**Hand-over after the visit: adapter from an ISO-K pump to a CF port**

The customer builds high-vacuum chambers with copper-sealed CF ports. Their turbo pumps have ISO-K inlets. They need a straight, rigid adapter to join the two, 300 a year.

**What it must fit**
- Chamber side: DN100 CF to ISO 3669. Flange 152 mm across and 20 mm thick, sixteen M8 bolts on a 130.3 mm circle, 2 mm copper gasket in a 120.6 mm recess, knife edge on 115.3 mm.
- Pump side: DN100 ISO-K to ISO 1609. Flange 130 mm across and 12 mm thick, centring ring in a 102 mm recess, claw clamps behind. Some sites use a bolted collar instead, retained by a 3 mm wire ring round the rim.
- The port's hole pattern is fixed, but the pump must be able to sit at any angle.
- Their M8 x 55 bolts go in from the adapter's side.

**Targets**
- Face to face: 140 mm at most, because of the frame.
- Mass: 3 kg at most. One person holds it up while starting the bolts.
- Conductance: at least 300 l/s for air at room temperature, in molecular flow.
- Pressure down to 1e-7 mbar; helium leak below 1e-8 mbar l/s. No trapped gas pockets.
- Technicians spray helium at the copper joint and want it to reach the gasket quickly.
- Bake-out at 120 °C with the pump's seal fitted.
- End faces parallel within 1 mm.

**Loads**
- The pump hangs sideways from a side port: 200 N, centred 150 mm beyond the ISO-K face.
- If the rotor seizes, up to 2,000 N m of twist can enter the adapter. Its body must not yield.
- Full atmosphere outside, for years.

Gaskets, bolts, clamps and centring rings are bought separately by the customer.

---

**What the two ends leave open**

The standards fix both sealing faces. I am free to choose what lies between them: the length, the bore, how the body is built and where its joints lie. Three things drive those choices: 300 l/s of conductance, 2,000 N m from a seized rotor, and a vacuum side with no hidden pockets. The pump's weight is a smaller load. At the chamber face it gives 200 N x (127 + 150) mm = 55 N m.

**Decisions**

1. **A nipple, not a disc.** A single disc with one face on each side would be shortest. But the bolts lie on 130.3 mm, right at the edge of the 130 mm ISO-K rim, so they could not go in from the adapter's side. The flanges must stand apart. An M8 x 55 bolt with its head is about 60 mm long. A 95 mm adapter would leave 95 - 20 - 12 = 63 mm between the flanges, with no room for fingers. I choose 127 mm, which leaves 95 mm.

2. **A full-size bore.** The tube is 101.6 mm outside with a 2.1 mm wall, so the bore is 97.4 mm. The long-tube rule gives 12.1 x 9.74³ / 12.7 = 880 l/s and the entrance 11.6 x 74.5 cm² = 864 l/s. In series that is about 435 l/s. A 3 inch tube with the same wall has a 72 mm bore and passes only about 200 l/s.

3. **Three pieces, welded.** Turning the body from solid would start with an 18 kg billet for a part of 2.4 kg. Two flanges and a length of stock tube waste far less. At 300 a year dies and casting tools do not pay, and a casting could be porous.

4. **A fixed CF flange.** A rotatable one needs a separate ring. The ISO-K joint can be clamped at any angle, so it already lets the pump turn.

5. **Stainless steel 304 throughout.** It welds without filler, stands the bake bare, and is hard enough for a knife edge that cuts copper. Bare aluminium would be lighter, but too soft for that edge.

6. **Welds on the vacuum side.** Each tube end sits in a socket 101.9 mm across. A weld outside would leave the socket's gap open to the vacuum, where it would release gas slowly. I weld in the bore, so the gap stays open to the air and helium can reach the weld from behind.

7. **A thin lip under each tube end.** A thin tube on a thick flange melts unevenly. Each tube end therefore butts on a lip 2 mm thick, close to its own wall, with the same bore.
   - CF flange: 10 mm socket + 2 mm lip + 8 mm relief = 20 mm.
   - ISO-K flange: 5.5 mm socket + 2 mm lip + 4.5 mm centring recess = 12 mm.

8. **The wall, set by the seized rotor.** The tube's outer edges carry a 0.4 mm chamfer to clear the socket's corner radius, so the butt is 1.7 mm wide.
   - Weld: 2,000,000 / (2π x 49.55² x 1.7) = 76 MPa of shear.
   - Lip: 2,000,000 / (2π x 50.4² x 2) = 63 MPa.
   - The shear yield of 304 is about 0.577 x 205 = 118 MPa cold, and 0.577 x 160 = 92 MPa at the 120 °C bake.
   - A 1.5 mm wall would leave a 1.1 mm butt at 116 MPa, with no margin.
   - A 5 mm wall would bring the adapter to about 3.2 kg, over the limit.

   Against the atmosphere, the long-tube formula gives collapse at 2 x 200,000 / 0.91 x (2.1 / 99.5)³ = 4.1 MPa, about 40 times the load.

**The copper joint**

9. **Knife edge.** The tip is 0.65 mm under the face, so the adapter can stand on a clean bench. The seated gasket reaches 1.0 mm into each flange, so the tip sinks 0.35 mm into the copper. The sealing flank slopes at 20 degrees and runs on to 1.3 mm deep, so the copper never touches its root.

10. **Helium paths.** Two radial grooves, 2.4 mm wide, lead from the rim to the recess, midway between bolt holes. They are 1.2 mm deep, 0.2 mm past the seated gasket, and end on 119 mm, outside the sealing flank.

11. **Bolt holes.** Sixteen of 8.4 mm. The back has 9.8 mm countersinks; the sealing side only a 0.2 mm edge break. A 9.8 mm countersink there would reach radius 60.25 mm and cut into the gasket wall at 60.3 mm. A 16 mm washer clears the tube by 6 mm.

**The O-ring joint**

12. **Face, back and rim.** The flat face is turned with circular marks, since a radial scratch would cross the seal. The back has a claw groove from 115 to 125 mm, 2 mm deep. A half-round groove of 1.5 mm radius in the rim takes the wire ring of a bolted collar.

**Making the pieces**

- **CF flange:** turned from a ring in two chuckings, then drilled and grooved on a mill. The gasket wall and knife edge are finished in one chucking, so that they share an axis.
- **Tube:** sawn from polished stock tube, then faced and chamfered. Its square ends set the length and parallelism.
- **ISO-K flange:** turned complete in two chuckings, back first.
- Inside corners carry radii for the tool nose: 0.5 mm in sockets and recesses, 0.2 mm beside the knife edge.
- **Bought in:** rings and stock tube. No fasteners or seals are supplied.

**Putting it together**

1. Degrease the pieces and inspect both sealing faces.
2. Lay the CF flange face down on a clean fixture and push the tube to its shoulder.
3. Tack, turn the work over, then TIG-weld in one continuous pass through the flange's bore, without filler and with argon behind the seam.
4. Set the ISO-K flange on the tube, check length and parallelism, tack, and weld from inside.
5. Remove the weld tint, gauge the faces and test with helium.
6. Wash, dry, cap and bag.

**Check against the brief**

| Target | Verdict |
| --- | --- |
| CF and ISO-K interfaces | Met: sizes as given |
| Pump at any angle | Met, at the ISO-K joint |
| M8 x 55 from the adapter's side | Met: 95 mm between flanges |
| 140 mm face to face | Met: 127 mm |
| 3 kg | Met: 2.43 kg |
| 300 l/s | Met by calculation: about 435 l/s through the narrowest bore |
| 1e-7 mbar, leak below 1e-8 mbar l/s | To be tested: every adapter must pass at 1e-9 |
| No trapped gas | Met: socket gaps open to the air |
| Helium reaches the gasket | Met: two grooves |
| 120 °C bake | Met for the bare steel body; an FKM ring allows 150 °C |
| Parallel within 1 mm | To be tested: each is gauged to 0.5 mm |
| Pump weight | Met: 200 N x 267 mm / (π x 49.55² x 1.7) = 4 MPa in the lower weld |
| 2,000 N m | Met by calculation if the welds are fused 1.7 mm deep: 76 against 118 MPa cold and 92 MPa at the bake |
| Atmosphere outside | Met: about 40 times in hand |

**Weak spots that stay open**

- The twist rating depends on weld depth. Fused only 1.1 mm deep, the weld would reach 119 MPa and yield. A sample weld from each lot is sectioned.
- The claw joint holds twist by friction and may slip before the body is fully loaded. The number of claws must be agreed with the pump's maker before release.
- The narrow knife recess needs a small boring bar with little clearance. The flank's finish, Ra 0.8 micrometres or better, must be confirmed by a trace before welding.

design.py (build123d, millimetres) builds the pieces and their assembly, and ends with product, the parts list, where each made piece names the folder of its shop programs. Its other words: bodies: what moves as one, the first standing still; joins: how the copies of a body hold; order: each copy with the way it comes from, and how far; part_of: the larger machine; carries: the load of its use; yearly: how many are made in a year; spec: the ratings, loads, sizes and flows of such a product; tolerances: datums, sizes and fits that matter, by piece.

FILE: design.py
"""Straight vacuum adapter, DN100 ISO-K to DN100 CF: two turned flanges TIG-welded to a tube from inside."""
from math import radians, tan

from build123d import *


MATERIAL = "stainless steel 304"
LENGTH = 127  # sealing face to sealing face
RIM_CHAMFER = 0.5
EDGE_BREAK = 0.2
CORNER_R = 0.5  # inside corners of the sockets, recesses and claw groove
RECESS_FIT = "H9"  # sockets, gasket wall and centring recess
RIM_FIT = "h10"  # of the ISO-K flange
SEAL_RA = 0.8  # turned, with a circular lay

# Tube, 4 inch
TUBE_D = 101.6
TUBE_WALL = 2.1
TUBE_CHAMFER = 0.4  # leads into the socket and clears its corner
SOCKET_PLAY = 0.3  # stays open to the air, so that it traps no gas
BORE_D = TUBE_D - 2 * TUBE_WALL
SOCKET_D = TUBE_D + SOCKET_PLAY
WELD_LIP = 2  # each tube end butts on a lip about as thick as its wall, so that both melt together
WELD_DEPTH = TUBE_WALL - TUBE_CHAMFER  # fused through the whole butt

# Fixed CF flange, ISO 3669 DN100: takes a CF100 copper gasket and 16 bolts M8
CF_D = 152
CF_T = 20
CF_SOCKET_DEPTH = 10
WELD_RELIEF_D = TUBE_D  # frees the weld lip, within the gasket's bore
WELD_RELIEF_DEPTH = CF_T - CF_SOCKET_DEPTH - WELD_LIP
BOLT_COUNT = 16
BOLT_CIRCLE_D = 130.3
BOLT_HOLE_D = 8.4
BOLT_SINK_D = 9.8
RIM_LINE_W = 0.5
RIM_LINE_DEPTH = 0.15
RIM_LINE_Z = CF_T / 2
GASKET_WALL_D = 120.6
GASKET_FLOOR_DEPTH = 1.2
KNIFE_D = 115.3  # the tip and its upright inner flank
KNIFE_DEPTH = 0.65  # tip under the face
KNIFE_LAND = 0.05  # faced on the tip, so that it carries no burr
KNIFE_ANGLE = 20  # sealing flank, from the face
KNIFE_ROOT_DEPTH = 1.3  # the sealing flank ends in a flat as wide as the tool, 0.3 below the gasket
KNIFE_ROOT_R = 0.2  # at the foot of the wall and of the inner flank
LEAK_GROOVE_COUNT = 2  # let helium reach the knife edge
LEAK_GROOVE_W = 2.4
LEAK_GROOVE_DEPTH = 1.2  # 0.2 past the seated gasket, so that the root of the flank is vented
LEAK_GROOVE_INNER_D = 119  # ends outside the sealing flank
LEAK_GROOVE_ANGLE = 180 / BOLT_COUNT  # midway between two holes

# ISO-K flange, ISO 1609 DN100: takes an ISO100 centring ring, claw clamps and a 3 mm retaining ring
ISO_D = 130
ISO_T = 12
CENTRING_D = 102
CENTRING_DEPTH = 4.5
ISO_SOCKET_DEPTH = ISO_T - CENTRING_DEPTH - WELD_LIP
LIP_CHAMFER = 0.5
FACE_BEVEL_W = 1
FACE_BEVEL_ANGLE = 20
FACE_BEVEL_H = FACE_BEVEL_W * tan(radians(FACE_BEVEL_ANGLE))
RING_GROOVE_R = 1.5
RING_GROOVE_Z = 7  # from the back
RING_GROOVE_CHAMFER = 0.3
CLAW_GROOVE_INNER_D = 115
CLAW_GROOVE_OUTER_D = 125
CLAW_GROOVE_DEPTH = 2

TUBE_Z = CF_T - CF_SOCKET_DEPTH
ISO_Z = LENGTH - ISO_T
TUBE_LENGTH = ISO_Z + ISO_SOCKET_DEPTH - TUBE_Z

KNIFE_SLOPE = tan(radians(KNIFE_ANGLE))
FLANK_TOP_D = KNIFE_D + 2 * KNIFE_LAND
FLANK_FOOT_D = FLANK_TOP_D + 2 * (KNIFE_ROOT_DEPTH - KNIFE_DEPTH) / KNIFE_SLOPE


def round_edges(piece, diameter, *heights):
    """The circular edges of this diameter at these heights."""
    return [edge for edge in piece.edges().filter_by(GeomType.CIRCLE) for z in heights
            if abs(2 * edge.radius - diameter) < 0.01 and abs(edge.arc_center.Z - z) < 0.01]


def make_cf_flange():
    """Sealing face on z = 0, tube socket on top."""
    with BuildPart() as flange:
        with BuildSketch():
            Circle(CF_D / 2)
        extrude(amount=CF_T)
        # Bore, tube socket and bolt holes
        with Locations((0, 0, CF_T)):
            CounterBoreHole(BORE_D / 2, SOCKET_D / 2, CF_SOCKET_DEPTH)
            with PolarLocations(BOLT_CIRCLE_D / 2, BOLT_COUNT):
                CounterSinkHole(BOLT_HOLE_D / 2, BOLT_SINK_D / 2, counter_sink_angle=90)
        # Gasket recess with the knife edge
        with BuildSketch(Plane.XZ):
            Polygon((0, 0), (GASKET_WALL_D / 2, 0), (GASKET_WALL_D / 2, KNIFE_ROOT_DEPTH),
                    (FLANK_FOOT_D / 2, KNIFE_ROOT_DEPTH), (FLANK_TOP_D / 2, KNIFE_DEPTH), (KNIFE_D / 2, KNIFE_DEPTH),
                    (KNIFE_D / 2, GASKET_FLOOR_DEPTH), (0, GASKET_FLOOR_DEPTH), align=None)
        revolve(axis=Axis.Z, mode=Mode.SUBTRACT)
        # Relief in front of the weld lip
        with BuildSketch():
            Circle(WELD_RELIEF_D / 2)
        extrude(amount=WELD_RELIEF_DEPTH, mode=Mode.SUBTRACT)
        # Fine line round the rim
        with BuildSketch(Plane.XZ), Locations((CF_D / 2, RIM_LINE_Z)):
            Rectangle(2 * RIM_LINE_DEPTH, RIM_LINE_W)
        revolve(axis=Axis.Z, mode=Mode.SUBTRACT)
        chamfer(round_edges(flange, CF_D, 0, CF_T), RIM_CHAMFER)
        chamfer(round_edges(flange, SOCKET_D, CF_T) + round_edges(flange, GASKET_WALL_D, 0)
                + round_edges(flange, WELD_RELIEF_D, GASKET_FLOOR_DEPTH) + round_edges(flange, BOLT_HOLE_D, 0), EDGE_BREAK)
        fillet(round_edges(flange, SOCKET_D, TUBE_Z) + round_edges(flange, WELD_RELIEF_D, WELD_RELIEF_DEPTH), CORNER_R)
        fillet(round_edges(flange, KNIFE_D, GASKET_FLOOR_DEPTH) + round_edges(flange, GASKET_WALL_D, KNIFE_ROOT_DEPTH), KNIFE_ROOT_R)
        # Leak-check grooves with broken edges, from the root of the sealing flank out through the rim
        grooves = PolarLocations(CF_D / 2, LEAK_GROOVE_COUNT, LEAK_GROOVE_ANGLE)
        with BuildSketch(), grooves:
            SlotOverall(CF_D - LEAK_GROOVE_INNER_D, LEAK_GROOVE_W)
        extrude(amount=LEAK_GROOVE_DEPTH, mode=Mode.SUBTRACT)
        with BuildSketch(), grooves:
            SlotOverall(CF_D - LEAK_GROOVE_INNER_D + 2 * EDGE_BREAK, LEAK_GROOVE_W + 2 * EDGE_BREAK)
        extrude(amount=EDGE_BREAK, taper=45, mode=Mode.SUBTRACT)
    return flange.part


def make_tube():
    """Stands on z = 0. The bore's edges stay square for the welds."""
    with BuildPart() as tube:
        with BuildSketch():
            Circle(TUBE_D / 2)
            Circle(BORE_D / 2, mode=Mode.SUBTRACT)
        extrude(amount=TUBE_LENGTH)
        chamfer(round_edges(tube, TUBE_D, 0, TUBE_LENGTH), TUBE_CHAMFER)
    return tube.part


def make_iso_flange():
    """Back with the tube socket on z = 0, sealing face on top."""
    with BuildPart() as flange:
        with BuildSketch(Plane.XZ):
            Polygon((0, 0), (ISO_D / 2, 0), (ISO_D / 2, ISO_T - FACE_BEVEL_H), (ISO_D / 2 - FACE_BEVEL_W, ISO_T),
                    (0, ISO_T), align=None)
        revolve(axis=Axis.Z)
        # Centring recess and tube socket, with the weld lip between them
        with Locations((0, 0, ISO_T)):
            CounterBoreHole(BORE_D / 2, CENTRING_D / 2, CENTRING_DEPTH)
        with BuildSketch():
            Circle(SOCKET_D / 2)
        extrude(amount=ISO_SOCKET_DEPTH, mode=Mode.SUBTRACT)
        # Claw groove
        with BuildSketch():
            Circle(CLAW_GROOVE_OUTER_D / 2)
            Circle(CLAW_GROOVE_INNER_D / 2, mode=Mode.SUBTRACT)
        extrude(amount=CLAW_GROOVE_DEPTH, mode=Mode.SUBTRACT)
        # Half-round groove for the retaining ring of a bolted collar
        with Locations((0, 0, RING_GROOVE_Z)):
            Torus(ISO_D / 2, RING_GROOVE_R, mode=Mode.SUBTRACT)
        lip_top = ISO_T - CENTRING_DEPTH
        chamfer(round_edges(flange, ISO_D, 0), RIM_CHAMFER)
        chamfer(round_edges(flange, ISO_D, RING_GROOVE_Z - RING_GROOVE_R, RING_GROOVE_Z + RING_GROOVE_R), RING_GROOVE_CHAMFER)
        chamfer(round_edges(flange, BORE_D, lip_top), LIP_CHAMFER)
        chamfer(round_edges(flange, SOCKET_D, 0) + round_edges(flange, CENTRING_D, ISO_T)
                + round_edges(flange, CLAW_GROOVE_INNER_D, 0) + round_edges(flange, CLAW_GROOVE_OUTER_D, 0), EDGE_BREAK)
        fillet(round_edges(flange, SOCKET_D, ISO_SOCKET_DEPTH) + round_edges(flange, CENTRING_D, lip_top)
               + round_edges(flange, CLAW_GROOVE_INNER_D, CLAW_GROOVE_DEPTH)
               + round_edges(flange, CLAW_GROOVE_OUTER_D, CLAW_GROOVE_DEPTH), CORNER_R)
    return flange.part


if __name__ == "__main__":
    assembly = Compound(children=[
        Location((0, 0, 0)) * make_cf_flange(),  # CF flange-1
        Location((0, 0, TUBE_Z)) * make_tube(),  # Tube-1
        Location((0, 0, ISO_Z)) * make_iso_flange(),  # ISO-K flange-1
    ])

GASKET_WALL = [GASKET_WALL_D / 2, 0, KNIFE_DEPTH]
KNIFE_TIP = [(KNIFE_D + KNIFE_LAND) / 2, 0, KNIFE_DEPTH]
INNER_FLANK = [KNIFE_D / 2, 0, (KNIFE_DEPTH + GASKET_FLOOR_DEPTH - KNIFE_ROOT_R) / 2]
BUTT_R = (BORE_D + WELD_DEPTH) / 2
BOLT_AXES = [[hole.position.X, hole.position.Y, CF_T / 2] for hole in PolarLocations(BOLT_CIRCLE_D / 2, BOLT_COUNT)]
ISO_SEAL_FACE = [(CENTRING_D + ISO_D) / 4, 0, ISO_T]
ISO_RECESS_WALL = [CENTRING_D / 2, 0, ISO_T - CENTRING_DEPTH / 2]
BODY_CELSIUS = [-196, 300]  # the bare weldment, without seals
PUMP_NEWTONS = 200
PUMP_OVERHANG = 150  # its centre of mass beyond the ISO-K face
AIR_NEWTONS = 900  # the atmosphere on the seal circle
COPIES = ["CF flange-1", "Tube-1", "ISO-K flange-1"]
product = {
    "name": "Vacuum adapter nipple, DN100 ISO-K to DN100 CF",
    "yearly": 300,
    "part_of": "vacuum system",
    "pieces": {
        "CF flange": {"folder": "cf_flange", "material": MATERIAL, "finish": "stainless steel"},
        "Tube": {"folder": "tube", "material": MATERIAL, "finish": "stainless steel"},
        "ISO-K flange": {"folder": "iso_flange", "material": MATERIAL, "finish": "stainless steel"},
    },
    "bodies": {"adapter": COPIES},
    # One continuous TIG weld without filler at each end, in the bore, WELD_DEPTH deep, with argon behind it;
    # the fused seams are drawn as plain butts
    "joins": [["Tube-1", "CF flange-1", "weld"], ["ISO-K flange-1", "Tube-1", "weld"]],
    "order": [
        {"put": ["CF flange-1"]},
        {"put": ["Tube-1"], "from": [0, 0, 1], "travel": 3 * CF_SOCKET_DEPTH},
        {"put": ["ISO-K flange-1"], "from": [0, 0, 1], "travel": 3 * ISO_SOCKET_DEPTH},
    ],
    "carries": [{"on": ["ISO-K flange-1"], "newtons": AIR_NEWTONS + PUMP_NEWTONS}],
    "tolerances": {
        "CF flange": {"general": "ISO 2768-mK", "datums": [[CF_D / 2 - 3, 0, 0], GASKET_WALL], "features": [
            {"at": GASKET_WALL, "size": RECESS_FIT},
            {"at": KNIFE_TIP, "place": 0.05, "ra": SEAL_RA},
            {"at": INNER_FLANK, "size": [-0.1, 0.1], "position": 0.1, "ra": SEAL_RA},
            {"at": [BUTT_R, 0, TUBE_Z], "place": 0.05},
            {"at": [SOCKET_D / 2, 0, CF_T - CF_SOCKET_DEPTH / 2], "size": RECESS_FIT},
            *[{"at": axis, "size": "H12", "position": 0.2} for axis in BOLT_AXES]]},
        "Tube": {"general": "ISO 2768-mK", "datums": [[BUTT_R, 0, 0], [TUBE_D / 2, 0, CF_SOCKET_DEPTH / 2]], "features": [
            {"at": [BUTT_R, 0, TUBE_LENGTH], "place": 0.05}]},
        "ISO-K flange": {"general": "ISO 2768-mK", "datums": [ISO_SEAL_FACE, ISO_RECESS_WALL], "features": [
            {"at": ISO_SEAL_FACE, "place": 0.05, "ra": SEAL_RA},
            {"at": ISO_RECESS_WALL, "size": RECESS_FIT},
            {"at": [ISO_D / 2, 0, RING_GROOVE_Z / 2], "size": RIM_FIT},
            {"at": [(SOCKET_D + CLAW_GROOVE_INNER_D) / 4, 0, 0], "place": 0.1},
            {"at": [BUTT_R, 0, ISO_SOCKET_DEPTH], "place": 0.05},
            {"at": [SOCKET_D / 2, 0, ISO_SOCKET_DEPTH / 2], "size": RECESS_FIT}]},
    },
    "spec": {
        "size": [CF_D, CF_D, LENGTH],
        "grams": 2430,
        "mates": [["CF flange-1", "CF100 flange", [0, 0, 0], [0, 0, -1]],
                  ["ISO-K flange-1", "ISO-K100 flange", [0, 0, LENGTH], [0, 0, 1]]],
        "vacuum": COPIES,
        "wetted": COPIES,
        "mbar": 1e-8,
        "acceptance": {
            # The sealing flank of the knife edge, traced from tip to foot before welding
            "flank_degrees": [KNIFE_ANGLE - 1, KNIFE_ANGLE + 1], "flank_ra": SEAL_RA,
            # Each welded adapter is helium-tested and gauged; a sample weld of each lot is sectioned
            "leak_mbar_l_s": 1e-9, "faces_flat": 0.1, "faces_parallel": 0.5, "weld_depth": round(WELD_DEPTH, 1)},
        "bar": 0.5,  # over the atmosphere
        "bake_c": 150,  # limit of the FKM ring at the ISO-K joint
        "range_c": BODY_CELSIUS,
        "celsius": BODY_CELSIUS,
        # Gas is pumped through it under vacuum
        "flows": [{"of": "air", "bar": 0.5, "in": [0, 0, CF_T / 2], "out": [0, 0, LENGTH - ISO_T / 2], "bore": 96.8}],
        "loads": [{"on": "ISO-K flange-1", "newtons": PUMP_NEWTONS, "way": [1, 0, 0],
                   "at": [0, 0, LENGTH + PUMP_OVERHANG]}],  # the pump on a side port
    },
}
